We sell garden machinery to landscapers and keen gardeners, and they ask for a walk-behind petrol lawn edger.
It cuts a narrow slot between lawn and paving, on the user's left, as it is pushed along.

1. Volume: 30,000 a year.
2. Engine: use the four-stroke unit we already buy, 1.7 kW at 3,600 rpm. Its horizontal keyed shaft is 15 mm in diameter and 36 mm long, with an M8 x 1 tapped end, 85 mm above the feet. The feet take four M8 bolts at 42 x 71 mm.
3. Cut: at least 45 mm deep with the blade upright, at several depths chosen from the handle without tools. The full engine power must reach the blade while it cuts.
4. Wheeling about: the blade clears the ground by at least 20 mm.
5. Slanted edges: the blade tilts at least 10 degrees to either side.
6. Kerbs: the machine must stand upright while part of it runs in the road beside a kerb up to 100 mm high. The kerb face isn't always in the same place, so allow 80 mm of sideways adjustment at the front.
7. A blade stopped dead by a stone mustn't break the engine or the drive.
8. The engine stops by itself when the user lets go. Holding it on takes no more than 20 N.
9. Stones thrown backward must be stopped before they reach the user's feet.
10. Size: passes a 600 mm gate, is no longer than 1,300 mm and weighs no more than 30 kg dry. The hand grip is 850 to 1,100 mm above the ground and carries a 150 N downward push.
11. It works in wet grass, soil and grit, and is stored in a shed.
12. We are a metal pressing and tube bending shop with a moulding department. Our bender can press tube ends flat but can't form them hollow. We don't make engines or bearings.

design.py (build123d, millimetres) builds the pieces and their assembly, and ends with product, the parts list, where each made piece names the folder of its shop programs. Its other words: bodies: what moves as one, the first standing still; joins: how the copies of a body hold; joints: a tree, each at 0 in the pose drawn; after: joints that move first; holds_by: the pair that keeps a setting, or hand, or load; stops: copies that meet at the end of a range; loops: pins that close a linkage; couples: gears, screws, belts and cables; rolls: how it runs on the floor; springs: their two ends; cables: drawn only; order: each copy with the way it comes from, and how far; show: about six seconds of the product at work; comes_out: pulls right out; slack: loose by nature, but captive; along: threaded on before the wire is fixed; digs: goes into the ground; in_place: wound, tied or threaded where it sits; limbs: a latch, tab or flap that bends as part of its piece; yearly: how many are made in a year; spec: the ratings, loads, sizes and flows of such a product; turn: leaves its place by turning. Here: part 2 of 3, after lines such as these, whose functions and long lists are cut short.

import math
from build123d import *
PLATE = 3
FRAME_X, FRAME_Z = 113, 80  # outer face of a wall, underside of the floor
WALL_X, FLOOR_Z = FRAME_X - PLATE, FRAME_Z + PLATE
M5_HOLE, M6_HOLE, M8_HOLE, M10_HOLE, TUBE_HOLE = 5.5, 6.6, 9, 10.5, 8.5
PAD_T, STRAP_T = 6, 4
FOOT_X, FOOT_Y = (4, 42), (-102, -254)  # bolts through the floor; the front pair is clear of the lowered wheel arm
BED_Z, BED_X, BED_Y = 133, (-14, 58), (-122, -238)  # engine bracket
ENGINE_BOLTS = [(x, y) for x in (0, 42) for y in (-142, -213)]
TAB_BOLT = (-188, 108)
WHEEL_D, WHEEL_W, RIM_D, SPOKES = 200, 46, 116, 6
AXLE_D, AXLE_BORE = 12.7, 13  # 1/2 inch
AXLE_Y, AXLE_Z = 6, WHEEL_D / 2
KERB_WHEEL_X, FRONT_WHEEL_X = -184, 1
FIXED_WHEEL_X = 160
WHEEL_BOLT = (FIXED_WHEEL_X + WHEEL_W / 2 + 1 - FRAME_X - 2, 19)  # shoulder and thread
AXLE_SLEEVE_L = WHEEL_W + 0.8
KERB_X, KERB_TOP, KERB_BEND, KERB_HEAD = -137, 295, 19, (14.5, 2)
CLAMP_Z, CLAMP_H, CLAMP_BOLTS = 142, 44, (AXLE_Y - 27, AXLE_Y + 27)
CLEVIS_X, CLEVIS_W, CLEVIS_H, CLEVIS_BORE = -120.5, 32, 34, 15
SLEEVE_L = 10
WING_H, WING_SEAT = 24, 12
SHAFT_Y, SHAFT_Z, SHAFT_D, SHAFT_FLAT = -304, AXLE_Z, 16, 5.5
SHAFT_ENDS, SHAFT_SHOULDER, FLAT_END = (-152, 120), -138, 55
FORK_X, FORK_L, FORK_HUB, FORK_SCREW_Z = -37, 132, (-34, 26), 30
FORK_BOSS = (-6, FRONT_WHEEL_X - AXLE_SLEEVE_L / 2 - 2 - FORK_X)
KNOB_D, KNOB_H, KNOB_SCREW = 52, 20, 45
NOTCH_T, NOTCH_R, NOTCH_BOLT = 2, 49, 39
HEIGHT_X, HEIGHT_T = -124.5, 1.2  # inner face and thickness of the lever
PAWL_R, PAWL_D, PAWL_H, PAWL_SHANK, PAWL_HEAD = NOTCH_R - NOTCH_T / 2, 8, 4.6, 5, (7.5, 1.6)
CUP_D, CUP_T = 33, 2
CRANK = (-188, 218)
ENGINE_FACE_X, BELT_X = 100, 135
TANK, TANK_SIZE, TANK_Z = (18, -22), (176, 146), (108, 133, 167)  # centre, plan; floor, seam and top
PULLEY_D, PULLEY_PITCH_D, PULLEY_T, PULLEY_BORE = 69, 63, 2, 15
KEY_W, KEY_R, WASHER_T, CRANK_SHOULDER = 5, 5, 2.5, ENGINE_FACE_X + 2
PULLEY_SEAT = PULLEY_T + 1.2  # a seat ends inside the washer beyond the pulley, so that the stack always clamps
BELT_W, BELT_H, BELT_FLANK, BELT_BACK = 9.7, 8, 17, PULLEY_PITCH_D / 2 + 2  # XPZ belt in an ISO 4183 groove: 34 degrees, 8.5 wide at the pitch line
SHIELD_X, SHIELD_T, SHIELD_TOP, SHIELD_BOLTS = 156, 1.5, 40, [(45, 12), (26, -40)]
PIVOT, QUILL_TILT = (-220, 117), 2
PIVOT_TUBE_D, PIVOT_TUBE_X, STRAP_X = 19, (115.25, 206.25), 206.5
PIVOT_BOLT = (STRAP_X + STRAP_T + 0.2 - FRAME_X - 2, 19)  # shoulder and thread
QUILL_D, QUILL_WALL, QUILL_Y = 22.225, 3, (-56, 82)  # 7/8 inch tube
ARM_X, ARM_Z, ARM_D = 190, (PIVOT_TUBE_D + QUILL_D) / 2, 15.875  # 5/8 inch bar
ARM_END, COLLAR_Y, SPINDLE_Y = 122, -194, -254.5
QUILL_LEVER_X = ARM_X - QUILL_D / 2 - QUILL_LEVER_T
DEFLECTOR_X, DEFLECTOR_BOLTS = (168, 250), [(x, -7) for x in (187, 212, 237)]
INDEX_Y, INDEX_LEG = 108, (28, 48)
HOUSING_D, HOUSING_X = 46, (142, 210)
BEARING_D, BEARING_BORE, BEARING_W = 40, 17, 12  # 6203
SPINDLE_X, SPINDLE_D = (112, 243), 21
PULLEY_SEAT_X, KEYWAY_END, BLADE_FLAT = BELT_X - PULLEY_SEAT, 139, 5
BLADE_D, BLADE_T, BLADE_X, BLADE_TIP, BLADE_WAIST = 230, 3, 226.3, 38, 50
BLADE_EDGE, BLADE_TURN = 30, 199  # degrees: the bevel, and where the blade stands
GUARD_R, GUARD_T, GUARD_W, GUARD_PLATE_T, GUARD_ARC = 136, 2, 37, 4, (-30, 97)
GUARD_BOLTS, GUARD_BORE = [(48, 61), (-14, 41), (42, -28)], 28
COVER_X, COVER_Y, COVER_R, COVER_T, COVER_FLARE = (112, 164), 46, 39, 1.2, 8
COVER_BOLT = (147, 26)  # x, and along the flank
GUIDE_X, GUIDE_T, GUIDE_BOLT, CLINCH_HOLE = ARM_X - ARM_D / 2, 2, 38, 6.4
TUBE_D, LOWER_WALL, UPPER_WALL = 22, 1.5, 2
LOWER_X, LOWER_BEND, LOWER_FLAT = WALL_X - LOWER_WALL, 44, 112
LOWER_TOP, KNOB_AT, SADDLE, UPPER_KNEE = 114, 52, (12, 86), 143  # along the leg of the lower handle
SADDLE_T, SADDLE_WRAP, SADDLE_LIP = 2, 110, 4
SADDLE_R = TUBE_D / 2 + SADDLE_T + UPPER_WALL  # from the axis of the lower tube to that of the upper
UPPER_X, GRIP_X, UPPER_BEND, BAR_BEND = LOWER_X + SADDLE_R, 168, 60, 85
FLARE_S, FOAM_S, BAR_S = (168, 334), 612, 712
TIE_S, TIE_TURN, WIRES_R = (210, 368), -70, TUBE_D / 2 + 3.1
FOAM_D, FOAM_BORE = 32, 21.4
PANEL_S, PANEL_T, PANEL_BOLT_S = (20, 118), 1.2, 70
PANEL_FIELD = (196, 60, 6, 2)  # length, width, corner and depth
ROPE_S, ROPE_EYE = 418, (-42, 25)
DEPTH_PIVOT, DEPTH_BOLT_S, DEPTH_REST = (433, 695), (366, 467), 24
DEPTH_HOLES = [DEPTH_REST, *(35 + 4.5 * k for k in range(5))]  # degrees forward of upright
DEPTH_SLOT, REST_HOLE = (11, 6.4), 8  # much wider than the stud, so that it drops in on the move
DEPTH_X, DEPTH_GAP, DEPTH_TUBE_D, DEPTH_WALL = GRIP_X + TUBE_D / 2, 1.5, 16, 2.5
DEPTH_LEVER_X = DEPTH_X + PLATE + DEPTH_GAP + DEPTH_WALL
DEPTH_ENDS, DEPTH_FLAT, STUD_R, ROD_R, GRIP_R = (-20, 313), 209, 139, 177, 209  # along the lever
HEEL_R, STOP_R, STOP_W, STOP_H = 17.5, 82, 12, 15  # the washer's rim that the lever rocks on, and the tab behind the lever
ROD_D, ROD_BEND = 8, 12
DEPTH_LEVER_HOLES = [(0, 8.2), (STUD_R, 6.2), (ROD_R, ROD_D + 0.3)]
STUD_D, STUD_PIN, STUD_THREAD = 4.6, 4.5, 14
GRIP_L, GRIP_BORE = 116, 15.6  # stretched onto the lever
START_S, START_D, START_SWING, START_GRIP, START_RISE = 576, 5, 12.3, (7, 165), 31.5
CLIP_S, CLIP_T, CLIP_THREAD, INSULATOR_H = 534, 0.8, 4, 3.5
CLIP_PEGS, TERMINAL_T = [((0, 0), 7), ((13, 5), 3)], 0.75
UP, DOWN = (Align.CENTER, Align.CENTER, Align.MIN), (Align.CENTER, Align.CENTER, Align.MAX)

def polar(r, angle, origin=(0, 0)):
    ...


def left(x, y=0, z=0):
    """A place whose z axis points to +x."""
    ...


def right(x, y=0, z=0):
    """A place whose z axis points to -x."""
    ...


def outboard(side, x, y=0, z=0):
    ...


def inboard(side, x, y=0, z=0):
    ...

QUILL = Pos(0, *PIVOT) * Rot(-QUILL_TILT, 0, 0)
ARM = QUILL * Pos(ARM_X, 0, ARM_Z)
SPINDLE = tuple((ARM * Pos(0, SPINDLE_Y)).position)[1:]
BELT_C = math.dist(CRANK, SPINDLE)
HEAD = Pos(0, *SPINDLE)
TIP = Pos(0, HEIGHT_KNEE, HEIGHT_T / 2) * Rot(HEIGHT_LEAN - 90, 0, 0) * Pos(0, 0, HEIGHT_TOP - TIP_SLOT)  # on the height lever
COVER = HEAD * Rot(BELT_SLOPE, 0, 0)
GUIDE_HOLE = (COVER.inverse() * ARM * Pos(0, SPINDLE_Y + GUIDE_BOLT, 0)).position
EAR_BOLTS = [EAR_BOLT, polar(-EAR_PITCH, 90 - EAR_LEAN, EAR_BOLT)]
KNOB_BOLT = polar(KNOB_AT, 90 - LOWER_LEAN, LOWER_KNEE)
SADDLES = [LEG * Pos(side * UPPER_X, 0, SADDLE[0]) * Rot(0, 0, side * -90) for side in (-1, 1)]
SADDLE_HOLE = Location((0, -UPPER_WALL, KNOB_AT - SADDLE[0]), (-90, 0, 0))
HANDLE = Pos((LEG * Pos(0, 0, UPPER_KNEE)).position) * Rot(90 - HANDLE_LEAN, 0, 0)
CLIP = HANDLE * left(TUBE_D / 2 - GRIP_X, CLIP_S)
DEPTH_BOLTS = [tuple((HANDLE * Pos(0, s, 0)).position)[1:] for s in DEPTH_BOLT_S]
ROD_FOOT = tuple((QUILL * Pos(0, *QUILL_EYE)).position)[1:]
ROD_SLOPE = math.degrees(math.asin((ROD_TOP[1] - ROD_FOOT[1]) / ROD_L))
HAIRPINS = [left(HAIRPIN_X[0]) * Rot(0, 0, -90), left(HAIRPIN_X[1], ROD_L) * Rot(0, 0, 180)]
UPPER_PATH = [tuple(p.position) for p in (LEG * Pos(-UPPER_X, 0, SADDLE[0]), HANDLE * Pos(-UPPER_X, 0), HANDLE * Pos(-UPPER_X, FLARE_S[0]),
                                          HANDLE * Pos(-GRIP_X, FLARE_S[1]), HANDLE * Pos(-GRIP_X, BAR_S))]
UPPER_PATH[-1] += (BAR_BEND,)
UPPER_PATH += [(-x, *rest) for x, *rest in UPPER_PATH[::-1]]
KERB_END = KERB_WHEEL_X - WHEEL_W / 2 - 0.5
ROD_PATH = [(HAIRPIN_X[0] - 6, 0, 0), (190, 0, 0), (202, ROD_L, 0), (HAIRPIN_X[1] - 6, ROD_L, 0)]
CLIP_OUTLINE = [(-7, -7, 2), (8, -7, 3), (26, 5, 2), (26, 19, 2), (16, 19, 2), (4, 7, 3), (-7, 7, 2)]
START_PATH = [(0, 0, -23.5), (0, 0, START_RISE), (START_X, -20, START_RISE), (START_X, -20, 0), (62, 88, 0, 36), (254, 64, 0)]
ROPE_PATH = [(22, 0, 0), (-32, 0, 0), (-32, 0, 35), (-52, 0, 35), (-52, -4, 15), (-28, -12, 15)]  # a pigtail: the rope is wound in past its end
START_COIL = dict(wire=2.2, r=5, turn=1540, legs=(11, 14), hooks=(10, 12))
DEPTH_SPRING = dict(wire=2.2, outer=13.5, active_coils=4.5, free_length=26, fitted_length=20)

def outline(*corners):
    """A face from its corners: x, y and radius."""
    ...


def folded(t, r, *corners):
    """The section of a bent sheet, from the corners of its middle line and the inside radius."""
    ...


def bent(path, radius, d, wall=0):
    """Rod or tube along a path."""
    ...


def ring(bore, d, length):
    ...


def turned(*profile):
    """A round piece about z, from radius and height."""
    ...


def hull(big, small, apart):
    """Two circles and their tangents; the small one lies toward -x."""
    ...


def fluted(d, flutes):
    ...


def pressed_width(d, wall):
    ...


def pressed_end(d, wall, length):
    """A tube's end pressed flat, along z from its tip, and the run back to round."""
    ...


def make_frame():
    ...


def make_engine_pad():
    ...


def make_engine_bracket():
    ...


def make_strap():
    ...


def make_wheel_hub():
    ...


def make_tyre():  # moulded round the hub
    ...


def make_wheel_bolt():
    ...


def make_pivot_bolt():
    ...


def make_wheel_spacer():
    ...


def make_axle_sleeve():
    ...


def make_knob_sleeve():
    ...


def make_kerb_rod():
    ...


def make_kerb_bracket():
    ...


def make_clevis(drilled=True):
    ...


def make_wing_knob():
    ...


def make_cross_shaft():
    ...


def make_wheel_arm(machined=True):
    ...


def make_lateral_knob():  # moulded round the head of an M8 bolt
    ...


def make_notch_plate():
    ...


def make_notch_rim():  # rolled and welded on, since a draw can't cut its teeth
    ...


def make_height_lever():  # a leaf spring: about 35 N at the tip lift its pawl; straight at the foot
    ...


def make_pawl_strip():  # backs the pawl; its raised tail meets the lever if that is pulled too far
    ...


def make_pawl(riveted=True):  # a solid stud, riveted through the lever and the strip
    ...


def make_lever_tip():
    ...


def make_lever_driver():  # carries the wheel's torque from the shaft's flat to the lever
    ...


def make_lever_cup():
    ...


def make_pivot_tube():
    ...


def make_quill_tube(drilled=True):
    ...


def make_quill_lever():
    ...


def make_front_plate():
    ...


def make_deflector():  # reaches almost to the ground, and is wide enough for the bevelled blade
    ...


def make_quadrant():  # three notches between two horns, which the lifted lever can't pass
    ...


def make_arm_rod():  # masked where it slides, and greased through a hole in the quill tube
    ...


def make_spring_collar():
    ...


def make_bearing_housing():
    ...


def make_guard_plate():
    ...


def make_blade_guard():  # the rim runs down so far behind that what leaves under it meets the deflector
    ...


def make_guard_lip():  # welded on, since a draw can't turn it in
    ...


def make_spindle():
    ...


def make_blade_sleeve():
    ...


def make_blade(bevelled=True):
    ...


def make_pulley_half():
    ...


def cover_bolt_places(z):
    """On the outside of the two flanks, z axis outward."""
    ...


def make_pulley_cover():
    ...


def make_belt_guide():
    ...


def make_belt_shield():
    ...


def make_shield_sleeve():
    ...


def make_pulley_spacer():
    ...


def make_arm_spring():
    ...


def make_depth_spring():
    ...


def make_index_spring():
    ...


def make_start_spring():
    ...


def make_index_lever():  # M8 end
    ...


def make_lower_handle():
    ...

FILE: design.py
def handle_holes():
    """Each hole of the upper handle: the place at its mouth, diameter and depth."""
    across = [(outboard(side, UPPER_X + UPPER_WALL, *KNOB_BOLT), TUBE_HOLE) for side in (-1, 1)]
    across += [(HANDLE * outboard(side, UPPER_X + TUBE_D / 2, PANEL_BOLT_S), TUBE_HOLE) for side in (-1, 1)]
    across += [(HANDLE * left(DEPTH_X, s), M6_HOLE) for s in DEPTH_BOLT_S] + [(HANDLE * right(-DEPTH_X, ROPE_S), 6.2)]
    across += [(HANDLE * Pos(-GRIP_X, START_S, TUBE_D / 2), START_D + 0.3)]
    hook = math.hypot(START_COIL["r"], START_COIL["legs"][0])
    one_wall = [(CLIP, CLIP_THREAD), (HANDLE * Pos(-GRIP_X, START_S + hook, TUBE_D / 2), 2.5)]
    return [(place, d, TUBE_D + 1) for place, d in across] + [(place, d, 4) for place, d in one_wall]


def make_handle_saddle(drilled=True):  # welded under the pressed end, which the tube bender can't hollow
    r, half = (TUBE_D + SADDLE_T) / 2, SADDLE_WRAP / 2
    apex, leg = (0, r / math.cos(math.radians(half)) - SADDLE_R), r * math.tan(math.radians(half)) + SADDLE_LIP
    with BuildPart() as saddle:
        extrude(folded(SADDLE_T, TUBE_D / 2, polar(leg, 180 + half, apex), apex, polar(leg, -half, apex)), amount=SADDLE[1] - SADDLE[0], dir=(0, 0, 1))
        if drilled:
            with Locations(SADDLE_HOLE):
                Hole(TUBE_HOLE / 2)
    return saddle.part

def make_upper_handle():
    length = SADDLE[1] - SADDLE[0]
    first_round, last_round = [tuple((place * Pos(0, 0, length + 1.2 * TUBE_D)).position) for place in SADDLES]
    with BuildPart() as handle:
        add(bent([first_round, *UPPER_PATH[1:-1], last_round], UPPER_BEND, TUBE_D, UPPER_WALL))
        with Locations(*SADDLES):
            add(pressed_end(TUBE_D, UPPER_WALL, length))
        for place, d, depth in handle_holes():
            with Locations(place):
                Hole(d / 2, depth)
    return handle.part


def make_name_plate(embossed=True):
    x, top = UPPER_X + (TUBE_D + PANEL_T) / 2, (TUBE_D + PANEL_T) / 2
    (low, high), (long, wide, corner, deep) = PANEL_S, PANEL_FIELD
    with BuildPart() as plan:
        with BuildSketch():
            edge = [(x + 2, low, 0), (x + 2, high - 6, 0), (x - 18, high - 6, 5), (x - 25, high, 5)]
            add(outline(*edge, *[(-a, b, r) for a, b, r in edge[::-1]]))
        extrude(amount=20, both=True)
    with BuildPart() as plate:
        with BuildSketch(Plane.XZ):
            add(folded(PANEL_T, 3, (-x, -10), (-x, top), (x, top), (x, -10)))
        extrude(amount=-high)
        add(plan.part, mode=Mode.INTERSECT)
        fillet(plate.edges().filter_by(Axis.X).group_by(Axis.Z)[0], 6)
        with Locations(left(0, PANEL_BOLT_S)):
            Hole(TUBE_HOLE / 2)
        if embossed:
            for z, mode in ((TUBE_D / 2, Mode.ADD), (TUBE_D / 2 + PANEL_T, Mode.SUBTRACT)):
                for grow in (deep, 0):
                    with BuildSketch(Plane.XY.offset(z - deep + grow)):
                        with Locations((0, PANEL_BOLT_S)):
                            RectangleRounded(long + 2 * grow, wide + 2 * grow, corner + grow)
                loft(mode=mode)
    return plate.part


def make_depth_plate():
    stop = Rot(0, 0, DEPTH_REST) * Pos(pressed_width(DEPTH_TUBE_D, DEPTH_WALL) / 2 + 0.05, STOP_R)
    with BuildPart() as plate:
        with BuildSketch() as face:
            add(outline((-54, 158, 0), (-10, 130, 10), (4, 85, 60), (24, -6, 14), (0, -22, 14), (-66, 6, 40), (-99, 23, 20), (-142, 81, 0), (-150, 160, 0)))
            Circle(158, mode=Mode.INTERSECT)
            fillet([v for v in face.vertices() if math.hypot(v.X, v.Y) > 157], 6)
            Circle(4.15, mode=Mode.SUBTRACT)
            with Locations(*[(y - DEPTH_PIVOT[0], z - DEPTH_PIVOT[1]) for y, z in DEPTH_BOLTS]):
                Circle(M6_HOLE / 2, mode=Mode.SUBTRACT)
            with Locations(polar(STUD_R, 90 + DEPTH_REST)):
                Circle(REST_HOLE / 2, mode=Mode.SUBTRACT)
            with Locations(*[Rot(0, 0, 90 + a) * Pos(STUD_R, 0) for a in DEPTH_HOLES[1:]]):
                SlotOverall(*DEPTH_SLOT, mode=Mode.SUBTRACT)
            with Locations(stop * Pos(-3, 0)):
                RectangleRounded(21, STOP_W + 2 * PLATE, 1.5, mode=Mode.SUBTRACT)
        extrude(amount=PLATE)
        with BuildSketch(Plane(stop * Rot(90, 0, 0))):  # the tab, turned out of its window, stops the lever at the travel hole
            add(folded(PLATE, PLATE, (9, PLATE / 2), (PLATE / 2, PLATE / 2), (PLATE / 2, STOP_H)))
        extrude(amount=STOP_W / 2, both=True)
    return plate.part


def make_depth_lever():
    with BuildPart() as lever:
        with Locations(Location((0, 0, DEPTH_ENDS[0]), (0, 0, 90))):
            add(pressed_end(DEPTH_TUBE_D, DEPTH_WALL, DEPTH_FLAT))
        round_from = DEPTH_ENDS[0] + DEPTH_FLAT + 1.2 * DEPTH_TUBE_D
        with Locations((0, 0, round_from)):
            add(ring(DEPTH_TUBE_D - 2 * DEPTH_WALL, DEPTH_TUBE_D, DEPTH_ENDS[1] - round_from))
        for z, d in DEPTH_LEVER_HOLES:
            with Locations(left(0, 0, z)):
                Hole(d / 2)
    return lever.part


def make_stud():  # M6 end
    r = STUD_D / 2
    return turned((0, -STUD_PIN), (r - 0.3, -STUD_PIN), (r, 0.6 - STUD_PIN), (r, 0), (5.5, 0), (5.5, DEPTH_GAP), (2.7, DEPTH_GAP), (2.7, DEPTH_GAP + 1),
                  (3, DEPTH_GAP + 1), (3, DEPTH_GAP + STUD_THREAD - 0.6), (2.4, DEPTH_GAP + STUD_THREAD), (0, DEPTH_GAP + STUD_THREAD))


def make_depth_grip():
    fingers = [p for k in range(4) for p in ((-16.5, 5 + 22 * k, 3), (-11.5, 16 + 22 * k, 18))]
    with BuildPart() as grip:
        with BuildSketch(Plane.YZ):
            add(outline((12.5, 0, 2), (12.5, GRIP_L - 6, 14), (-6, GRIP_L, 10), (-24, GRIP_L - 5, 4), (-12, 96, 16), *fingers[:-1][::-1], (-15, 0, 1)))
        extrude(amount=11.5, taper=2)
        mirror(about=Plane.YZ)
        Cylinder(GRIP_BORE / 2, DEPTH_ENDS[1] - GRIP_R, align=UP, mode=Mode.SUBTRACT)
    return grip.part


def make_control_rod():
    with BuildPart() as rod:
        add(bent(ROD_PATH, ROD_BEND, ROD_D))
        with Locations(*HAIRPINS):
            with Locations(left(0)):
                Hole(1, ROD_D)
    return rod.part


def make_start_lever():  # M5 end
    return bent(START_PATH, 7.5, START_D)


def make_rope_guide():  # M6 end
    return bent(ROPE_PATH, 9, 6)


def make_ground_clip():
    with BuildPart() as clip:
        with BuildSketch():
            add(outline((-18, -3.15, 1), (-7, -3.15, 1), *CLIP_OUTLINE, (-7, 3.15, 1), (-18, 3.15, 1)))  # 6.3 mm spade
            for spot, d in CLIP_PEGS:
                with Locations(spot):
                    Circle(d / 2 + 0.1, mode=Mode.SUBTRACT)
        extrude(amount=CLIP_T)
    return clip.part


def make_insulator():  # backs the whole clip, and so stops the start lever
    with BuildPart() as block:
        with BuildSketch(Plane.XY.offset(INSULATOR_H)):
            add(outline(*CLIP_OUTLINE))
        extrude(amount=-INSULATOR_H - 1.5, taper=1)
        with Locations((0, 5.5)):
            Box(60, 20, 2, align=(Align.CENTER, Align.MIN, Align.MAX), mode=Mode.SUBTRACT)
        with Locations(left(0, 0, -TUBE_D / 2)):
            Cylinder(TUBE_D / 2, 60, mode=Mode.SUBTRACT)
        for spot, d in CLIP_PEGS:
            with Locations((*spot, INSULATOR_H)):
                Cylinder(d / 2, CLIP_T - 0.1, align=UP)
        Hole(CLIP_THREAD / 2 + 0.2)
    return block.part

# ---- Bought: the engine, about its crankshaft; its outside only

def make_engine_block():
    cylinder = Location((40, 0, 0), (-65, 0, 0))
    with BuildPart() as block:
        with BuildSketch(Plane.YZ.offset(-15)):
            Circle(68)
            add(outline((-48, BED_Z - CRANK[1], 3), (68, BED_Z - CRANK[1], 3), (68, 0, 0), (40, 80, 10), (-58, 72, 10), (-58, -40, 0)))
        extrude(amount=ENGINE_FACE_X)
        with BuildSketch(Plane.YZ.offset(ENGINE_FACE_X - 26)):  # crankcase cover
            Circle(73)
            with Locations(*[polar(78, a) for a in (50, 135, 200, 320)]):
                Circle(11)
        extrude(amount=26)
        with Locations(left(15, *polar(80, 140))):
            Cylinder(3, 62, align=UP)  # governor shaft
        with Locations((2, -62, 52)):
            Box(12, 20, 44)
        with Locations(cylinder):
            Cylinder(30, 150, align=UP)
            with Locations(*[(0, 0, 84 + 8 * k) for k in range(9)]):
                Box(84, 72, 2.5)  # fins
            with Locations((0, 0, 150)):
                Box(76, 66, 36, align=UP)  # head and valve cover
        with Locations(right(40, 125, 58)):
            Cylinder(13, 95, align=UP)  # inlet
        with Locations((-36, 112, 22)):
            Cylinder(17, 62, align=UP)  # carburettor
            Cylinder(5, 92, align=UP)
        with Locations(right(-36, 112, 92)):
            add(turned((0, 0), (2.5, 0), (2.5, 10), (5, 10), (5, 14, 2), (0, 14)))  # idle screw
        with Locations((45, 125, 70)):
            Cylinder(12, 50, align=UP)  # exhaust
            with Locations((0, 0, 45)):
                Box(120, 96, 52, align=UP)  # silencer
        with Locations((60, -30, 70), (60, 30, 70)):
            Box(24, 16, 38, align=UP)  # tank brackets
        with Locations(Location((56, -52, -46), (62, 0, 0))):
            Cylinder(12, 24, align=UP)  # oil filler
        with Locations(*[Location((x, y - CRANK[0], BED_Z - CRANK[1]), (180, 0, 0)) for x, y in ENGINE_BOLTS], *[left(ENGINE_FACE_X, *p) for p in SHIELD_BOLTS]):
            Hole(4, 20)  # M8
        with Locations(left(ENGINE_FACE_X)):
            Hole(9.55, ENGINE_FACE_X)
    return block.part


def make_engine_shroud():
    with BuildPart() as shroud:
        with BuildSketch(Plane.YZ.offset(-15)):
            add(outline((-84, 102, 6), (-84, -72, 66), (66, -72, 66), (66, 108, 6)))
        extrude(amount=-67)
        fillet(shroud.faces().sort_by(Axis.X)[0].edges(), 5)
        with Locations((-82, -40, 88)):
            Box(12, 62, 13, mode=Mode.SUBTRACT)  # window of the speed adjuster
        with Locations(right(-76, -48, 87)):
            add(turned((0, 0), (2.5, 0), (2.5, 10), (5, 10), (5, 14, 2), (0, 14)))
        with Locations((-48, -84, 0)):
            Box(70, 2, 1.5, mode=Mode.SUBTRACT)  # seam under the panel
        with BuildSketch(Plane.XZ.offset(84)):  # dimple
            with Locations((-69, 77)):
                Ellipse(6, 3.5)
        extrude(amount=-1, mode=Mode.SUBTRACT)
        add(bent([(-80, 30, 90), (-91, 30, 90), (-91, 72, 90)], 6, 9))  # breather hose
        with Locations(right(-82, 30, 90)):
            Cylinder(7, 1.5, align=UP)  # its grommet
    return shroud.part

def make_recoil_starter():
    with BuildPart() as starter:
        add(turned((0, 40), (31, 40), (32, 39), (57, 39, 5), (80, 10, 12), (82, 0), (80, 0), (78, 10, 10), (56, 37, 4), (28, 37), (28, 26), (56, 26), (56, 0), (0, 0)))
        with BuildSketch(Plane.XY.offset(36)):
            with PolarLocations(43, 20):
                SlotOverall(20, 4.4, rotation=-48)
        extrude(amount=5, mode=Mode.SUBTRACT)
        for r, z in ((63, 31), (69.5, 23), (75.5, 15)):
            with BuildSketch(*[Plane(Rot(0, 0, a + b) * Pos(r, 0, z) * Rot(0, 52, 0)) for a in (15, 135, 255) for b in (24, 48, 72, 96)]):
                SlotOverall(0.34 * r, 5, rotation=90)
            extrude(amount=4, both=True, mode=Mode.SUBTRACT)
        with PolarLocations(70, 3, start_angle=15):
            Cylinder(12, 10, align=UP)
            with Locations((0, 0, 10)):
                Cylinder(10.5, 30, align=UP, mode=Mode.SUBTRACT)
                add(flange_bolt(6, 2))
    return starter.part


def make_air_cleaner():
    with BuildPart() as box:
        with BuildSketch(Plane.YZ.offset(-55)):
            add(outline((72, -32, 8), (150, -36, 3), (164, -20, 10), (180, -36, 3), (194, -36, 8), (194, 122, 10), (92, 130, 8), (72, 112, 8)))
        extrude(amount=-45)
        fillet(box.faces().sort_by(Axis.X)[0].edges(), 2.5)
        with Locations(right(-82)):
            Cylinder(84, 20, align=UP, mode=Mode.SUBTRACT)  # room for the starter
        with BuildSketch(Plane.YZ.offset(-100)):
            for z, h in ((72, 22), (23, 13), (-2, 13)):
                with Locations((130, z)):
                    RectangleRounded(92, h, 3)
        extrude(amount=1, mode=Mode.SUBTRACT)
        with BuildSketch(Plane.YZ.offset(-100)):
            add(outline((122, 118, 3), (178, 118, 3), (153, 84, 10)))
        extrude(amount=6, mode=Mode.SUBTRACT)
        with Locations(right(-94, 152, 104)):
            Cylinder(10, 7, align=UP)  # cover screw
            Box(3, 20, 12, align=UP)
        with Locations(right(-86, 164, -30)):
            Cylinder(10, 10, align=UP)  # lower cover screw
        with Locations((-72, 140, 124)):
            Cylinder(5, 8, align=UP)
            with Locations((0, 0, 8)):
                Box(9, 62, 4, align=UP)  # choke lever
    return box.part


def make_silencer_shield():
    with BuildPart() as shield:
        with BuildSketch(Plane.XZ.offset(-68)):
            add(outline((-38, 115, 0), (-18, 186, 16), (122, 186, 10), (122, 115, 0)))
        extrude(amount=-114)
        with BuildSketch(Plane.XZ.offset(-70)):
            add(outline((-36, 115, 0), (-16.5, 184, 14), (120, 184, 8), (120, 115, 0)))
        extrude(amount=-110, mode=Mode.SUBTRACT)
        with Locations((90, 125, 167)):
            Box(20, 20, 18, align=UP)  # bracket
        for k, end in enumerate((78, 46, 48, 54, 60)):
            with BuildSketch(Plane.XY.offset(124)):
                with Locations(((end - 70) / 2, 88 + 17 * k)):
                    SlotOverall(end + 70, 6)
            extrude(amount=70, mode=Mode.SUBTRACT)
        with Locations(*[(106, 118 + 16 * k, 186) for k in range(4)], *[(60 + 4 * k, 105 + 17 * k, 186) for k in range(4)]):
            Hole(3, 2)
        with Locations(Location((78, 182, 176), (-90, 0, 0))):
            add(ring(26, 30, 14))  # exhaust deflector
        with Locations((100, 92, 186)):
            add(flange_bolt(6, 2))
    return shield.part


def make_fuel_tank():
    with BuildPart() as tank:
        with BuildSketch(Plane.XY.offset(TANK_Z[1])):
            RectangleRounded(*TANK_SIZE, 24)
        extrude(amount=TANK_Z[0] - TANK_Z[1], taper=4)
        with BuildSketch(Plane.XY.offset(TANK_Z[1])):
            RectangleRounded(*TANK_SIZE, 24)
        extrude(amount=TANK_Z[2] - TANK_Z[1] - 4, taper=8)
        fillet(tank.faces().sort_by(Axis.Z)[-1].edges(), 14)
        with BuildSketch(Plane.XY.offset(TANK_Z[2] - 4)):
            RectangleRounded(TANK_SIZE[0] - 44, TANK_SIZE[1] - 44, 16)
        extrude(amount=4, taper=60)
        with BuildSketch(Plane.XY.offset(TANK_Z[1] - 3)):
            RectangleRounded(TANK_SIZE[0] + 9, TANK_SIZE[1] + 9, 28)  # seam
        extrude(amount=5)
    return tank.part


def make_fuel_cap():
    with BuildPart() as cap:
        Cylinder(29, 7, align=UP)
        with BuildSketch(Plane.XY.offset(7)):
            add(fluted(68, 10))
        extrude(amount=15)
        fillet(cap.faces().sort_by(Axis.Z)[-1].edges(), 3)
        with Locations((0, 0, 22)):
            Hole(16, 0.8)
    return cap.part


def make_dipstick():
    with BuildPart() as plug:
        add(turned((0, 0), (13.5, 0), (13.5, 8, 2), (0, 8)))
        Box(5, 25, 17, align=UP)
    return plug.part


def make_crankshaft():
    end = BELT_X + PULLEY_SEAT
    with BuildPart() as shaft:
        add(turned((0, 0), (9.5, 0), (9.5, CRANK_SHOULDER), (PULLEY_BORE / 2 - 0.05, CRANK_SHOULDER), (PULLEY_BORE / 2 - 0.05, end), (4, end), (4, end - 24),
                   (0, end - 24)))  # M8 x 1
        with Locations((0, KEY_R, end)):
            Box(KEY_W, 5, 30, align=(Align.CENTER, Align.MIN, Align.MAX), mode=Mode.SUBTRACT)
    return shaft.part


def make_starter_grip():
    with BuildPart() as grip:
        with BuildSketch(Plane.XZ):
            add(outline((-8, 0, 2), (8, 0, 2), (10, 24, 10), (40, 29, 4), (40, 44, 6), (0, 47, 80), (-40, 44, 6), (-40, 29, 4), (-10, 24, 10)))
        extrude(amount=8, both=True)
        fillet(grip.edges().filter_by(Axis.Y, reverse=True), 1.9)
    return grip.part


# ---- Bought: standard parts

HEX = {5: (8, 3.5, 4.7, 6.2), 6: (10, 4, 5.2, 7), 8: (13, 5.3, 6.8, 9.2), 12: (18, 7.5, 10.8, 14.4)}  # across flats, head, nut, lock nut
FLANGED = {5: (8, 5.4, 11.8), 6: (10, 6.6, 14.2), 8: (13, 8.1, 18), 10: (15, 10, 21.8), 12: (18, 12, 26)}  # across flats, height, flange


def hexagon(flats, height, flange=0):
    with BuildPart() as head:
        with BuildSketch():
            RegularPolygon(flats / 2, 6, major_radius=False)
        extrude(amount=height)
        Cone(0.475 * flats + 1.732 * height, 0.475 * flats, height, align=UP, mode=Mode.INTERSECT)
        if flange:
            add(turned((0, 0), (flange / 2, 0), (flange / 2, 1.2), (flats / 2, 2.3), (0, 2.3)))
    return head.part


def screw(head, d, length):
    with BuildPart() as part:
        add(head)
        Cylinder(d / 2, length, align=DOWN)
    return part.part


def nut(body, d):
    with BuildPart() as part:
        add(body)
        Hole(d / 2)
    return part.part


def hex_bolt(d, length):
    return screw(hexagon(*HEX[d][:2]), d, length)


def flange_bolt(d, length):
    return screw(hexagon(*FLANGED[d]), d, length)


def dome_screw(d, length, head, high):
    return screw(turned((0, 0), (head / 2, 0), (head / 2, 0.6), (head / 4, high, head / 4), (0, high)), d, length)


def carriage_bolt(length):
    with BuildPart() as bolt:
        add(dome_screw(8, length, 20, 4.5))
        Box(8, 8, 5, align=DOWN)
    return bolt.part


def hex_nut(d):
    return nut(hexagon(HEX[d][0], HEX[d][2]), d)


def flange_nut(d):
    return nut(hexagon(*FLANGED[d]), d)


def lock_nut(d):
    flats, _, body, high = HEX[d]
    with BuildPart() as part:
        add(hexagon(flats, body))
        with Locations((0, 0, body)):
            Cone(0.47 * flats, 0.4 * flats, high - body, align=UP)
    return nut(part.part, d)


def make_belt():
    r, low = BELT_BACK, BELT_W / 2 - BELT_H * math.tan(math.radians(BELT_FLANK))
    with BuildPart() as belt:
        with BuildSketch(Plane.YZ):
            Polygon((r, -BELT_W / 2), (r, BELT_W / 2), (r - BELT_H, low), (r - BELT_H, -low), align=None)
        with BuildLine():
            Line((0, r), (BELT_C, r))
            ThreePointArc((BELT_C, r), (BELT_C + r, 0), (BELT_C, -r))
            Line((BELT_C, -r), (0, -r))
            ThreePointArc((0, -r), (-r, 0), (0, r))
        sweep()
    return belt.part


def make_hairpin():
    with BuildPart() as clip:
        with BuildLine():
            Line((17, 0), (-13.5, 0))
            loop = TangentArc((-13.5, 0), (-9.7, 4.6), tangent=(-1, 0))
            for end in ((-3.7, 3.15), (3.7, 3.15), (8.6, 3.1)):
                loop = TangentArc(loop @ 1, end, tangent=loop % 1)
        with BuildSketch(Plane((17, 0, 0), z_dir=(-1, 0, 0))):
            Circle(0.8)
        sweep()
    return clip.part


def make_foam_grip():
    return bent([(-GRIP_X, FOAM_S, 0), (-GRIP_X, BAR_S, 0), (GRIP_X, BAR_S, 0), (GRIP_X, FOAM_S, 0)], BAR_BEND, FOAM_D, (FOAM_D - FOAM_BORE) / 2)


def make_start_grip():
    d, length = START_GRIP
    return turned((0, 0), (START_D / 2, 0), (START_D / 2, -length), (d / 2, -length), (d / 2, 2, 3), (0, 2))


def make_receptacle():
    with BuildPart() as plug:
        with Locations((-10, 0, CLIP_T / 2)):
            Box(20, 8, 4, align=(Align.MAX, Align.CENTER, Align.CENTER))
            Box(8, 6.3, CLIP_T - 0.06, align=(Align.MAX, Align.CENTER, Align.CENTER), mode=Mode.SUBTRACT)
    return plug.part


def make_ring_terminal():
    with BuildPart() as terminal:
        with BuildSketch():
            add(hull(4.5, 1.4, 8))
            Circle(2.65, mode=Mode.SUBTRACT)
        extrude(amount=TERMINAL_T)
        with Locations(right(-7.2, 0, 1.7)):
            add(ring(1.8, 3.3, 4.8))
    return terminal.part


def make_clinch_nut():
    return turned((2.5, -0.9), (CLINCH_HOLE / 2, -0.9), (CLINCH_HOLE / 2, 0), (4.35, 0), (4.35, 2), (2.5, 2))


def make_cable_tie():  # round the tube and the wires
    with BuildPart() as tie:
        with BuildSketch():
            add(hull(TUBE_D / 2 + 1.2, 4.4, WIRES_R), rotation=180)
            add(hull(TUBE_D / 2, 3.2, WIRES_R), rotation=180, mode=Mode.SUBTRACT)
        extrude(amount=1.8, both=True)
        with Locations((0, TUBE_D / 2 + 2.5)):
            Box(6.4, 4.6, 6.2)
    return tie.part


def make_connector():
    with BuildPart() as plug:
        Box(16, 11, 30)
        with Locations((0, 0, 20)):
            Box(10, 8, 10)
        with Locations((0, 0, -17)):
            Box(19, 13, 4)
    return plug.part


ENGINE = Pos(0, *CRANK)
LEVER = Pos(DEPTH_LEVER_X, *DEPTH_PIVOT) * Rot(DEPTH_REST, 0, 0)
ROD = Pos(0, *ROD_FOOT) * Rot(ROD_SLOPE, 0, 0)
START = HANDLE * Pos(-GRIP_X, START_S)
START_TIP = Location(Plane(START_PATH[-1], z_dir=Vector(START_PATH[-1]) - Vector(START_PATH[-2][:3])))
ROPE = HANDLE * Pos(-GRIP_X, ROPE_S)
ROPE_END = ROPE * Pos(ROPE_EYE[0], 3.9, ROPE_EYE[1]) * Rot(-114, 0, 90)
INDEX = ARM * Pos(0, INDEX_Y)
INDEX_SPRING, START_SPRING = INDEX * left(ARM_D / 2 + 2.45) * Rot(0, 0, 140.4), START * Pos(0, 0, TUBE_D / 2 + 4.6) * Rot(0, 0, 155.4)
EARTH = START * Rot(180, 0, 0) * Pos(0, 0, TUBE_D / 2 + 3.6) * Rot(0, 0, 240)
HEIGHT = right(HEIGHT_X, SHAFT_Y, SHAFT_Z)
SHAFT, AXLE, FRONT_AXLE, CLAMP = (SHAFT_Y, SHAFT_Z), (AXLE_Y, AXLE_Z), (SHAFT_Y - FORK_L, AXLE_Z), (AXLE_Y, CLAMP_Z)
NOTCH_BOLT_AT = (SHAFT_Y + NOTCH_BOLT, SHAFT_Z)
KNOB = Pos(FORK_X, SHAFT_Y, SHAFT_Z + SHAFT_FLAT + KNOB_SCREW)
FLARE = math.degrees(math.atan2(GRIP_X - UPPER_X, FLARE_S[1] - FLARE_S[0]))
ON_FLARE = HANDLE * Pos(-UPPER_X, FLARE_S[0]) * Rot(0, 0, FLARE) * Rot(-90, 0, 0)  # z runs up the slanted part of the right tube
CONNECTOR = ON_FLARE * Pos(4, -19, 82)
TIES = [place * Rot(0, 0, TIE_TURN) for place in (ON_FLARE * Pos(0, 0, TIE_S[0] - FLARE_S[0]), HANDLE * Pos(-GRIP_X, TIE_S[1]) * Rot(-90, 0, 0))]
WING_KNOBS = [outboard(side, UPPER_X + UPPER_WALL, *KNOB_BOLT) * Rot(0, 0, 90) for side in (-1, 1)] + [left(SLEEVE_L + 1.6 - WALL_X, *CLAMP) * Rot(0, 0, 40)]
WHEELS = [left(KERB_WHEEL_X, *AXLE), left(FRONT_WHEEL_X, *FRONT_AXLE), left(FIXED_WHEEL_X, *AXLE)]
FLANKS = [COVER * left(0) * place for place in cover_bolt_places(COVER_BOLT[0])]
BEARINGS = [left(x, *SPINDLE) for x in (HOUSING_X[0], HOUSING_X[1] - BEARING_W)]


def ahead(y):
    """A place on the quill whose z axis points forward."""
    return Location(Plane.XZ.offset(-y))


if __name__ == "__main__":
    hub, tyre, pulley_half, wing_knob, pad, sleeve = make_wheel_hub(), make_tyre(), make_pulley_half(), make_wing_knob(), make_engine_pad(), make_shield_sleeve()
    m8x16, m8_nut, m10_nut, spacing_washer = flange_bolt(8, 16), flange_nut(8), flange_nut(10), ring(PULLEY_BORE, 24, WASHER_T)
    m8_washer, wide_washer, m10_washer, m12_washer = ring(8.4, 16, 1.6), ring(8.4, 24, 2), ring(10.5, 20, 2), ring(13, 24, WASHER_T)
    under = Rot(180, 0, 0)
    assembly = Compound(children=[
        make_frame(),  # Frame-1
        *[Pos(sum(FOOT_X) / 2, y, FLOOR_Z) * pad for y in FOOT_Y],  # Engine pad
        make_engine_bracket(),  # Engine bracket-1
        make_strap(),  # Strap-1
        *[Pos(x, FOOT_Y[0], FRAME_Z) * under * flange_bolt(8, 25) for x in FOOT_X],  # Floor bolt
        *[Pos(x, FOOT_Y[1], FRAME_Z - STRAP_T) * under * flange_bolt(8, 30) for x in FOOT_X],  # Strap bolt
        *[Pos(x, y, FLOOR_Z + PAD_T + PLATE) * m8_nut for y in FOOT_Y for x in FOOT_X],  # Foot nut
        right(WALL_X - PLATE, *TAB_BOLT) * m8x16,  # Tab bolt-1
        left(FRAME_X, *TAB_BOLT) * m8_nut,  # Tab nut-1
        *[Pos(*p, BED_Z - PLATE) * under * flange_bolt(8, 20) for p in ENGINE_BOLTS],  # Engine bolt
        ENGINE * make_engine_block(),  # Engine block-1
        ENGINE * make_engine_shroud(),  # Engine shroud-1
        ENGINE * right(-82) * make_recoil_starter(),  # Recoil starter-1
        ENGINE * make_air_cleaner(),  # Air cleaner-1
        ENGINE * make_silencer_shield(),  # Silencer shield-1
        ENGINE * Pos(*TANK) * make_fuel_tank(),  # Fuel tank-1
        ENGINE * Pos(*TANK, TANK_Z[2]) * make_fuel_cap(),  # Fuel cap-1
        ENGINE * Location((56, -52, -46), (62, 0, 0)) * Pos(0, 0, 24) * make_dipstick(),  # Dipstick-1
        ENGINE * left(0) * make_crankshaft(),  # Crankshaft-1
        ENGINE * left(CRANK_SHOULDER) * make_pulley_spacer(),  # Pulley spacer-1
        *[face(BELT_X, *axis) * pulley_half for axis in (CRANK, SPINDLE) for face in (right, left)],  # Pulley half
        *[face(BELT_X + side * PULLEY_T, *axis) * spacing_washer for face, side, axis in ((left, 1, CRANK), (right, -1, SPINDLE))],  # Seat washer
        left(BELT_X + PULLEY_T + WASHER_T, *CRANK) * ring(8.4, 21, 4),  # Pulley washer-1
        left(BELT_X + PULLEY_T + WASHER_T + 4, *CRANK) * flange_bolt(8, 20),  # Pulley bolt-1
        COVER * left(BELT_X) * make_belt(),  # Belt-1
        *[ENGINE * left(ENGINE_FACE_X, *p) * sleeve for p in SHIELD_BOLTS],  # Shield sleeve
        ENGINE * left(SHIELD_X) * make_belt_shield(),  # Belt shield-1
        *[ENGINE * left(SHIELD_X + SHIELD_T, *p) * hex_bolt(8, 70) for p in SHIELD_BOLTS],  # Shield bolt
        *[place * hub for place in WHEELS],  # Wheel hub
        *[place * tyre for place in WHEELS],  # Tyre
        left(FRAME_X + 2 + WHEEL_BOLT[0], *AXLE) * make_wheel_bolt(),  # Wheel bolt-1
        left(FRAME_X + 2, *AXLE) * make_wheel_spacer(),  # Wheel spacer-1
        *[left(FRAME_X, *p) * m10_washer for p in (AXLE, PIVOT)],  # Shoulder washer
        *[right(WALL_X, *p) * m10_nut for p in (AXLE, PIVOT)],  # Shoulder nut
        Pos(-FRAME_X, *CLAMP) * make_kerb_bracket(),  # Kerb bracket-1
        *[right(-FRAME_X - PLATE, y, CLAMP_Z) * m8x16 for y in CLAMP_BOLTS],  # Bracket bolt
        *[left(-WALL_X, y, CLAMP_Z) * m8_nut for y in CLAMP_BOLTS],  # Bracket nut
        Pos(CLEVIS_X, *CLAMP) * make_clevis(),  # Clevis-1
        Pos(KERB_X, *AXLE) * make_kerb_rod(),  # Kerb rod-1
        left(KERB_WHEEL_X + WHEEL_W / 2 + 0.2, *AXLE) * ring(AXLE_D - 0.05, 24, 2.5),  # Axle push nut-1
        right(KERB_END, *AXLE) * wide_washer,  # Axle washer-1
        right(KERB_END - 2, *AXLE) * m8x16,  # Kerb bolt-1
        left(-WALL_X, *CLAMP) * make_knob_sleeve(),  # Knob sleeve-1
        left(SLEEVE_L - WALL_X, *CLAMP) * m8_washer,  # Knob washer-1
        *[place * carriage_bolt(50) for place in (*[inboard(side, LOWER_X - TUBE_D / 2, *KNOB_BOLT) for side in (-1, 1)], right(CLEVIS_X - PLATE, *CLAMP))],  # Knob bolt
        *[place * wing_knob for place in WING_KNOBS],  # Wing knob
        *[place * Location((0, 0, WING_SEAT), 30) * lock_nut(8) for place in WING_KNOBS],  # Knob nut
        left(0, *SHAFT) * make_cross_shaft(),  # Cross shaft-1
        left(FRAME_X + 0.1, *SHAFT) * ring(SHAFT_D - 0.05, 28, 2.5),  # Push nut-1
        right(-FRAME_X, *SHAFT) * make_notch_plate(),  # Notch plate-1
        right(-FRAME_X - NOTCH_T, *SHAFT) * make_notch_rim(),  # Notch rim-1
        right(-FRAME_X - NOTCH_T, *NOTCH_BOLT_AT) * m8x16,  # Notch bolt-1

        left(-WALL_X, *NOTCH_BOLT_AT) * m8_nut,  # Notch nut-1
        HEIGHT * make_lever_driver(),  # Lever driver-1
        HEIGHT * make_height_lever(),  # Height lever-1
        HEIGHT * Pos(0, 0, HEIGHT_T) * make_pawl_strip(),  # Pawl strip-1
        HEIGHT * Pos(0, PAWL_R) * make_pawl(),  # Pawl-1
        HEIGHT * TIP * make_lever_tip(),  # Lever tip-1
        left(SHAFT_SHOULDER - CUP_T, *SHAFT) * make_lever_cup(),  # Lever cup-1
        right(SHAFT_SHOULDER - CUP_T, *SHAFT) * m10_nut,  # Shaft nut-1
        left(FORK_X, *SHAFT) * make_wheel_arm(),  # Wheel arm-1
        KNOB * hex_bolt(8, KNOB_SCREW),  # Lateral screw-1
        KNOB * Pos(0, 0, -1.5) * make_lateral_knob(),  # Lateral knob-1
        left(FRONT_WHEEL_X - AXLE_SLEEVE_L / 2, *FRONT_AXLE) * make_axle_sleeve(),  # Axle sleeve-1
        *[face(FRONT_WHEEL_X + side * AXLE_SLEEVE_L / 2, *FRONT_AXLE) * wide_washer for face, side in ((right, -1), (left, 1))],  # Axle washer
        left(FRONT_WHEEL_X + AXLE_SLEEVE_L / 2 + 2, *FRONT_AXLE) * hex_bolt(8, 80),  # Axle bolt-1
        right(FORK_X + FORK_BOSS[0], *FRONT_AXLE) * m8_nut,  # Axle nut-1
        left(FRAME_X + 2 + PIVOT_BOLT[0], *PIVOT) * make_pivot_bolt(),  # Pivot bolt-1

        QUILL * left(PIVOT_TUBE_X[0]) * make_pivot_tube(),  # Pivot tube-1
        ARM * ahead(QUILL_Y[1]) * make_quill_tube(),  # Quill tube-1
        QUILL * left(QUILL_LEVER_X) * make_quill_lever(),  # Quill lever-1
        QUILL * ahead(QUILL_Y[0]) * make_front_plate(),  # Front plate-1
        ARM * ahead(QUILL_Y[1] + PLATE) * make_quadrant(),  # Quadrant-1
        QUILL * ahead(QUILL_Y[0] + PLATE) * make_deflector(),  # Deflector-1
        *[QUILL * Pos(x, QUILL_Y[0] + PLATE, z) * Rot(-90, 0, 0) * flange_bolt(5, 16) for x, z in DEFLECTOR_BOLTS],  # Deflector bolt
        *[QUILL * ahead(QUILL_Y[0] - PLATE) * Pos(*p) * lock_nut(5) for p in DEFLECTOR_BOLTS],  # Deflector nut
        ARM * make_arm_rod(),  # Arm rod-1
        ARM * ahead(COLLAR_Y) * make_spring_collar(),  # Spring collar-1
        ARM * ahead(QUILL_Y[0] - PLATE) * make_arm_spring(),  # Arm spring-1
        INDEX * make_index_lever(),  # Index lever-1
        INDEX_SPRING * make_index_spring(),  # Index spring-1
        *[INDEX * place * m8_washer for place in (right(-ARM_D / 2 - 0.1), left(ARM_D / 2), left(ARM_D / 2 + 8.25))],  # Index washer
        INDEX * right(-ARM_D / 2 - 1.7) * lock_nut(8),  # Index nut-1
        HEAD * left(HOUSING_X[0]) * make_bearing_housing(),  # Bearing housing-1
        HEAD * left(HOUSING_X[1] - GUARD_PLATE_T) * make_guard_plate(),  # Guard plate-1
        HEAD * left(HOUSING_X[1]) * make_blade_guard(),  # Blade guard-1
        HEAD * left(HOUSING_X[1] + GUARD_W) * make_guard_lip(),  # Guard lip-1
        *[HEAD * left(HOUSING_X[1] + GUARD_T, *p) * carriage_bolt(16) for p in GUARD_BOLTS],  # Guard bolt
        *[HEAD * right(HOUSING_X[1] - GUARD_PLATE_T, *p) * m8_nut for p in GUARD_BOLTS],  # Guard nut
        *[place * ring(24.6, BEARING_D, BEARING_W) for place in BEARINGS],  # Bearing outer ring
        *[place * ring(BEARING_BORE, 24.4, BEARING_W) for place in BEARINGS],  # Bearing inner ring
        HEAD * left(0) * make_spindle(),  # Spindle-1
        *[HEAD * left(BELT_X + PULLEY_T + WASHER_T * k) * spacing_washer for k in range(2)],  # Spacing washer
        *[HEAD * place * m12_washer for place in (right(BELT_X - PULLEY_T - WASHER_T), left(HOUSING_X[1]))],  # Spindle washer
        HEAD * right(BELT_X - PULLEY_T - 2 * WASHER_T) * lock_nut(12),  # Spindle nut-1
        HEAD * left(HOUSING_X[1] + WASHER_T) * make_blade_sleeve(),  # Blade sleeve-1
        HEAD * right(BLADE_X) * ring(13, 37, 3),  # Blade washer-1
        HEAD * left(BLADE_X) * Rot(0, 0, BLADE_TURN) * make_blade(),  # Blade-1
        HEAD * left(BLADE_X + BLADE_T) * flange_nut(12),  # Blade nut-1
        COVER * left(GUIDE_X) * make_belt_guide(),  # Belt guide-1
        COVER * right(GUIDE_X - GUIDE_T, GUIDE_HOLE.Y, GUIDE_HOLE.Z) * flange_bolt(6, 16),  # Guide bolt-1
        COVER * left(COVER_X[0]) * make_pulley_cover(),  # Pulley cover-1
        *[place * flange_bolt(5, 10) for place in FLANKS],  # Cover bolt
        *[place * under * Pos(0, 0, COVER_T + GUIDE_T) * make_clinch_nut() for place in FLANKS],  # Cover nut
        make_lower_handle(),  # Lower handle-1
        *[outboard(side, FRAME_X, *p) * m8x16 for side in (-1, 1) for p in EAR_BOLTS],  # Ear bolt
        *[inboard(side, LOWER_X - LOWER_WALL, *p) * m8_nut for side in (-1, 1) for p in EAR_BOLTS],  # Ear nut
        make_upper_handle(),  # Upper handle-1
        *[place * make_handle_saddle() for place in SADDLES],  # Handle saddle
        HANDLE * make_foam_grip(),  # Foam grip-1
        HANDLE * make_name_plate(),  # Name plate-1
        *[HANDLE * outboard(side, UPPER_X + TUBE_D / 2 + PANEL_T, PANEL_BOLT_S) * dome_screw(8, 35, 14, 4.4) for side in (-1, 1)],  # Plate screw
        *[HANDLE * inboard(side, UPPER_X - TUBE_D / 2, PANEL_BOLT_S) * lock_nut(8) for side in (-1, 1)],  # Plate nut
        left(DEPTH_X, *DEPTH_PIVOT) * make_depth_plate(),  # Depth plate-1
        *[left(DEPTH_X + PLATE, *p) * hex_bolt(6, 35) for p in DEPTH_BOLTS],  # Depth bolt
        *[right(DEPTH_X - TUBE_D, *p) * lock_nut(6) for p in DEPTH_BOLTS],  # Depth nut
        LEVER * make_depth_lever(),  # Depth lever-1
        LEVER * Pos(0, 0, GRIP_R) * make_depth_grip(),  # Depth grip-1
        LEVER * left(-DEPTH_WALL - DEPTH_GAP, 0, STUD_R) * make_stud(),  # Stud-1
        LEVER * left(DEPTH_WALL, 0, STUD_R) * lock_nut(6),  # Stud nut-1
        LEVER * left(DEPTH_WALL) * hex_bolt(8, 40),  # Lever bolt-1
        left(DEPTH_X + PLATE, *DEPTH_PIVOT) * ring(8.4, 2 * HEEL_R, DEPTH_GAP),  # Lever washer-1
        right(DEPTH_X, *DEPTH_PIVOT) * make_depth_spring(),  # Depth spring-1
        right(DEPTH_X - DEPTH_SPRING["fitted_length"], *DEPTH_PIVOT) * lock_nut(8),  # Lever nut-1
        ROD * make_control_rod(),  # Control rod-1
        *[ROD * place * make_hairpin() for place in HAIRPINS],  # Hairpin
        START * make_start_lever(),  # Start lever-1
        START * START_TIP * make_start_grip(),  # Start grip-1
        START_SPRING * make_start_spring(),  # Start spring-1
        START * Pos(0, 0, TUBE_D / 2 + 0.1) * ring(START_D - 0.05, 11.5, 1.3),  # Start push nut-1
        START * under * Pos(0, 0, TUBE_D / 2 + 0.1) * ring(5.3, 10, 1),  # Start washer-1
        START * under * Pos(0, 0, TUBE_D / 2 + 1.1) * nut(hexagon(8, 2.5), 5),  # Earth nut-1
        EARTH * make_ring_terminal(),  # Earth terminal-1
        EARTH * Pos(0, 0, TERMINAL_T) * lock_nut(5),  # Start nut-1
        CLIP * make_insulator(),  # Insulator-1
        CLIP * Pos(0, 0, INSULATOR_H) * make_ground_clip(),  # Ground clip-1
        CLIP * Pos(0, 0, INSULATOR_H + CLIP_T) * ring(4.3, 9, 0.8),  # Clip washer-1
        CLIP * Pos(0, 0, INSULATOR_H + CLIP_T + 0.8) * screw(turned((0, 0), (4, 0), (4, 3.1, 1.5), (0, 3.1)), CLIP_THREAD, 10),  # Clip screw-1
        CLIP * Pos(0, 0, INSULATOR_H) * make_receptacle(),  # Receptacle-1
        ROPE * make_rope_guide(),  # Rope guide-1
        ROPE * right(-TUBE_D / 2) * hex_nut(6),  # Guide nut-1
        ROPE * left(TUBE_D / 2) * lock_nut(6),  # Guide lock nut-1
        ROPE_END * make_starter_grip(),  # Starter grip-1
        *[place * make_cable_tie() for place in TIES],  # Cable tie
        CONNECTOR * make_connector(),  # Connector-1
    ])


# ---- The product

def made(names, material, finish, **more):
    return {name: {"folder": name.lower().replace(" ", "_"), "material": material, "finish": finish, **more} for name in names.split(", ")}


def thread(male, d, pitch, start, end):
    return {"male": male, "d": d, "pitch": pitch, "from": start, "to": end}


PITCH = {4: 0.7, 5: 0.8, 6: 1, 8: 1.25, 10: 1.5}


def bought(name, material, finish, **more):
    return {"bought": name, "material": material, "finish": finish, **more}


def bolts(d, length, pitch=None, kind=("hex flange bolt", "DIN 6921"), patch=False):
    """Those that go into a tapped hole are locked by a nylon patch."""
    size = f"M{d} x {pitch}" if pitch else f"M{d}"
    return bought(f"{kind[0]} {size} x {length}, class 8.8, zinc plated, {kind[1]}" + ", with a locking patch" * patch, "steel, class 8.8", ZINC,
                  threads=[thread(True, d, pitch or PITCH[d], [0, 0, -1], [0, 0, -length])])


def flange_nuts(d, pitch=None, kind=("serrated flange nut", "DIN 6923")):
    size = f"M{d} x {pitch}" if pitch else f"M{d}"
    return bought(f"{kind[0]} {size}, class 8, zinc plated, {kind[1]}", "steel, class 8", ZINC,
                  threads=[thread(False, d, pitch or PITCH[d], [0, 0, 0], [0, 0, FLANGED[d][1]])])


def carriage_bolts(length):
    return bought(f"carriage bolt M8 x {length}, DIN 603, zinc plated", "zinc steel", ZINC, threads=[thread(True, 8, 1.25, [0, 0, -length], [0, 0, min(22 - length, -5)])])


def copies(name, *numbers):
    return [f"{name}-{k}" for k in numbers]


def ones(*names):
    return [n if n[-1].isdigit() or n[0] == "@" else n + "-1" for n in names]


def at(place, x=0, y=0, z=0):
    return list((place * Pos(x, y, z)).position)


def way(place, x, y, z):
    return list(Vector(at(place, x, y, z)) - place.position)


def lead(d, *spots, start="frame"):
    """A cable that runs on along the frame; at each spot it heads for the next."""
    ways = [Vector(spots[min(k + 1, len(spots) - 1)]) - Vector(spots[max(k - 1, 0)]) for k in range(len(spots))]
    return {"d": d, "finish": "black rubber", "through": [["frame" if k else start, spots[k], list(w.normalized())] for k, w in enumerate(ways)]}


def put(names, direction, travel, **more):
    return {"put": ones(*names.split(", ")), "from": direction, "travel": travel, **more}


def steer(names, *moves):
    return {"put": ones(*names.split(", ")), "path": list(moves)}


def first(names):
    return {"put": ones(*names.split(", "))}


def aside(name, *steps):
    return {"group": name, "steps": list(steps)}


def group(name, direction, travel, *steps):
    """Built aside, then put on as one."""
    return [aside(name, *steps), put("@" + name, direction, travel)]


STEEL, STRONG, SHEET, C45, WIRE, HEADING = "mild steel S235", "structural steel S355", "steel DC01", "steel C45", "spring steel", "bolt steel 23MnB4"
PLAIN_HEAD = ("hexagon bolt", "ISO 4017")
ZINC, BLACK, RED, PLASTIC = "zinc steel", "black paint", "#b3261c paint", "black plastic"
PETROL = "small petrol engine 79 cc, 1.7 kW at 3600 rpm, keyed shaft 15 x 36, tapped M8 x 1"
BEARING = "sealed ball bearing 6203-2RS C3, 17 x 40 x 12"
LEFT, RIGHT, ABOVE, BELOW, FRONT, REAR = [1, 0, 0], [-1, 0, 0], [0, 0, 1], [0, 0, -1], [0, -1, 0], [0, 1, 0]
FORWARD, BACKWARD = way(QUILL, 0, -1, 0), way(QUILL, 0, 1, 0)
ON_TOP, UNDERNEATH = way(HANDLE, 0, 0, 1), way(HANDLE, 0, 0, -1)
ROPE_EXIT = at(ENGINE, -104, 67, 19)
ROPE_WAY = list((ROPE_END.position - Vector(ROPE_EXIT)).normalized())

product = {
    "name": "Walk-behind petrol lawn edger",
    "yearly": 30000,
    "pieces": {
        # the frame and the clevis are of S355MC strip, the cold-forming grade, which bears their tight bends
        **made("Frame", STRONG, RED), **made("Blade guard, Guard lip, Pulley cover, Name plate", SHEET, RED), **made("Belt shield, Belt guide", SHEET, BLACK),
        **made("Engine bracket, Strap, Kerb bracket, Depth plate", STEEL, BLACK), **made("Lower handle, Upper handle, Handle saddle, Quadrant, Arm rod", STRONG, BLACK),
        **made("Pivot tube, Quill tube, Quill lever, Front plate, Spring collar, Bearing housing, Guard plate", STEEL, BLACK),
        **made("Engine pad, Shield sleeve, Wheel spacer, Knob sleeve, Axle sleeve, Blade sleeve, Pulley spacer", STEEL, ZINC), **made("Lever cup", SHEET, ZINC),
        **made("Clevis, Kerb rod, Depth lever, Control rod, Pulley half, Notch plate, Notch rim, Pawl strip", STRONG, ZINC), **made("Pawl", HEADING, ZINC, set=True),
        **made("Index lever, Start lever, Height lever, Cross shaft", C45, ZINC), **made("Rope guide", C45, ZINC, threads=[thread(True, 6, 1, [22, 0, 0], [-18, 0, 0])]),
        **made("Wheel bolt", HEADING, ZINC, threads=[thread(True, 10, 1.5, [0, 0, -sum(WHEEL_BOLT)], [0, 0, -WHEEL_BOLT[0] - 2.5])]),
        **made("Pivot bolt", HEADING, ZINC, threads=[thread(True, 10, 1.5, [0, 0, -sum(PIVOT_BOLT)], [0, 0, -PIVOT_BOLT[0] - 2.5])]),
        **made("Spindle", C45, "blackened steel", threads=[thread(True, 12, 1.25, [0, 0, SPINDLE_X[0]], [0, 0, PULLEY_SEAT_X - 2.5]),
                                                           thread(True, 12, 1.25, [0, 0, SPINDLE_X[1]], [0, 0, HOUSING_X[1] + 2])]),
        **made("Stud", HEADING, ZINC), **made("Lever driver", "sintered steel", ZINC), **made("Blade", C45, "dark grey paint"),
        **made("Arm spring, Depth spring, Start spring", WIRE, ZINC), **made("Index spring", WIRE, ZINC, flexible=True),
        **made("Wheel arm", "aluminium A380", "aluminium"), **made("Ground clip", "phosphor bronze", "phosphor bronze"),
        **made("Wheel hub", "PP", "light grey plastic"),  # a grade that is stabilised against sunlight
        **made("Lateral knob", "PP", PLASTIC), **made("Wing knob, Insulator", "PA6-GF30", PLASTIC), **made("Lever tip", "TPE", PLASTIC),
        **made("Tyre", "foam", "black rubber"),  # firm microcellular polyurethane
        **made("Deflector, Depth grip", "rubber EPDM", "black rubber"),
        "Engine block": bought(PETROL, "cast aluminium", "aluminium", grams=6400,
                               threads=[thread(False, 8, 1.25, [x, y - CRANK[0], BED_Z - CRANK[1]], [x, y - CRANK[0], BED_Z - CRANK[1] + 20]) for x, y in ENGINE_BOLTS]
                               + [thread(False, 8, 1.25, [ENGINE_FACE_X - 20, *p], [ENGINE_FACE_X, *p]) for p in SHIELD_BOLTS]),
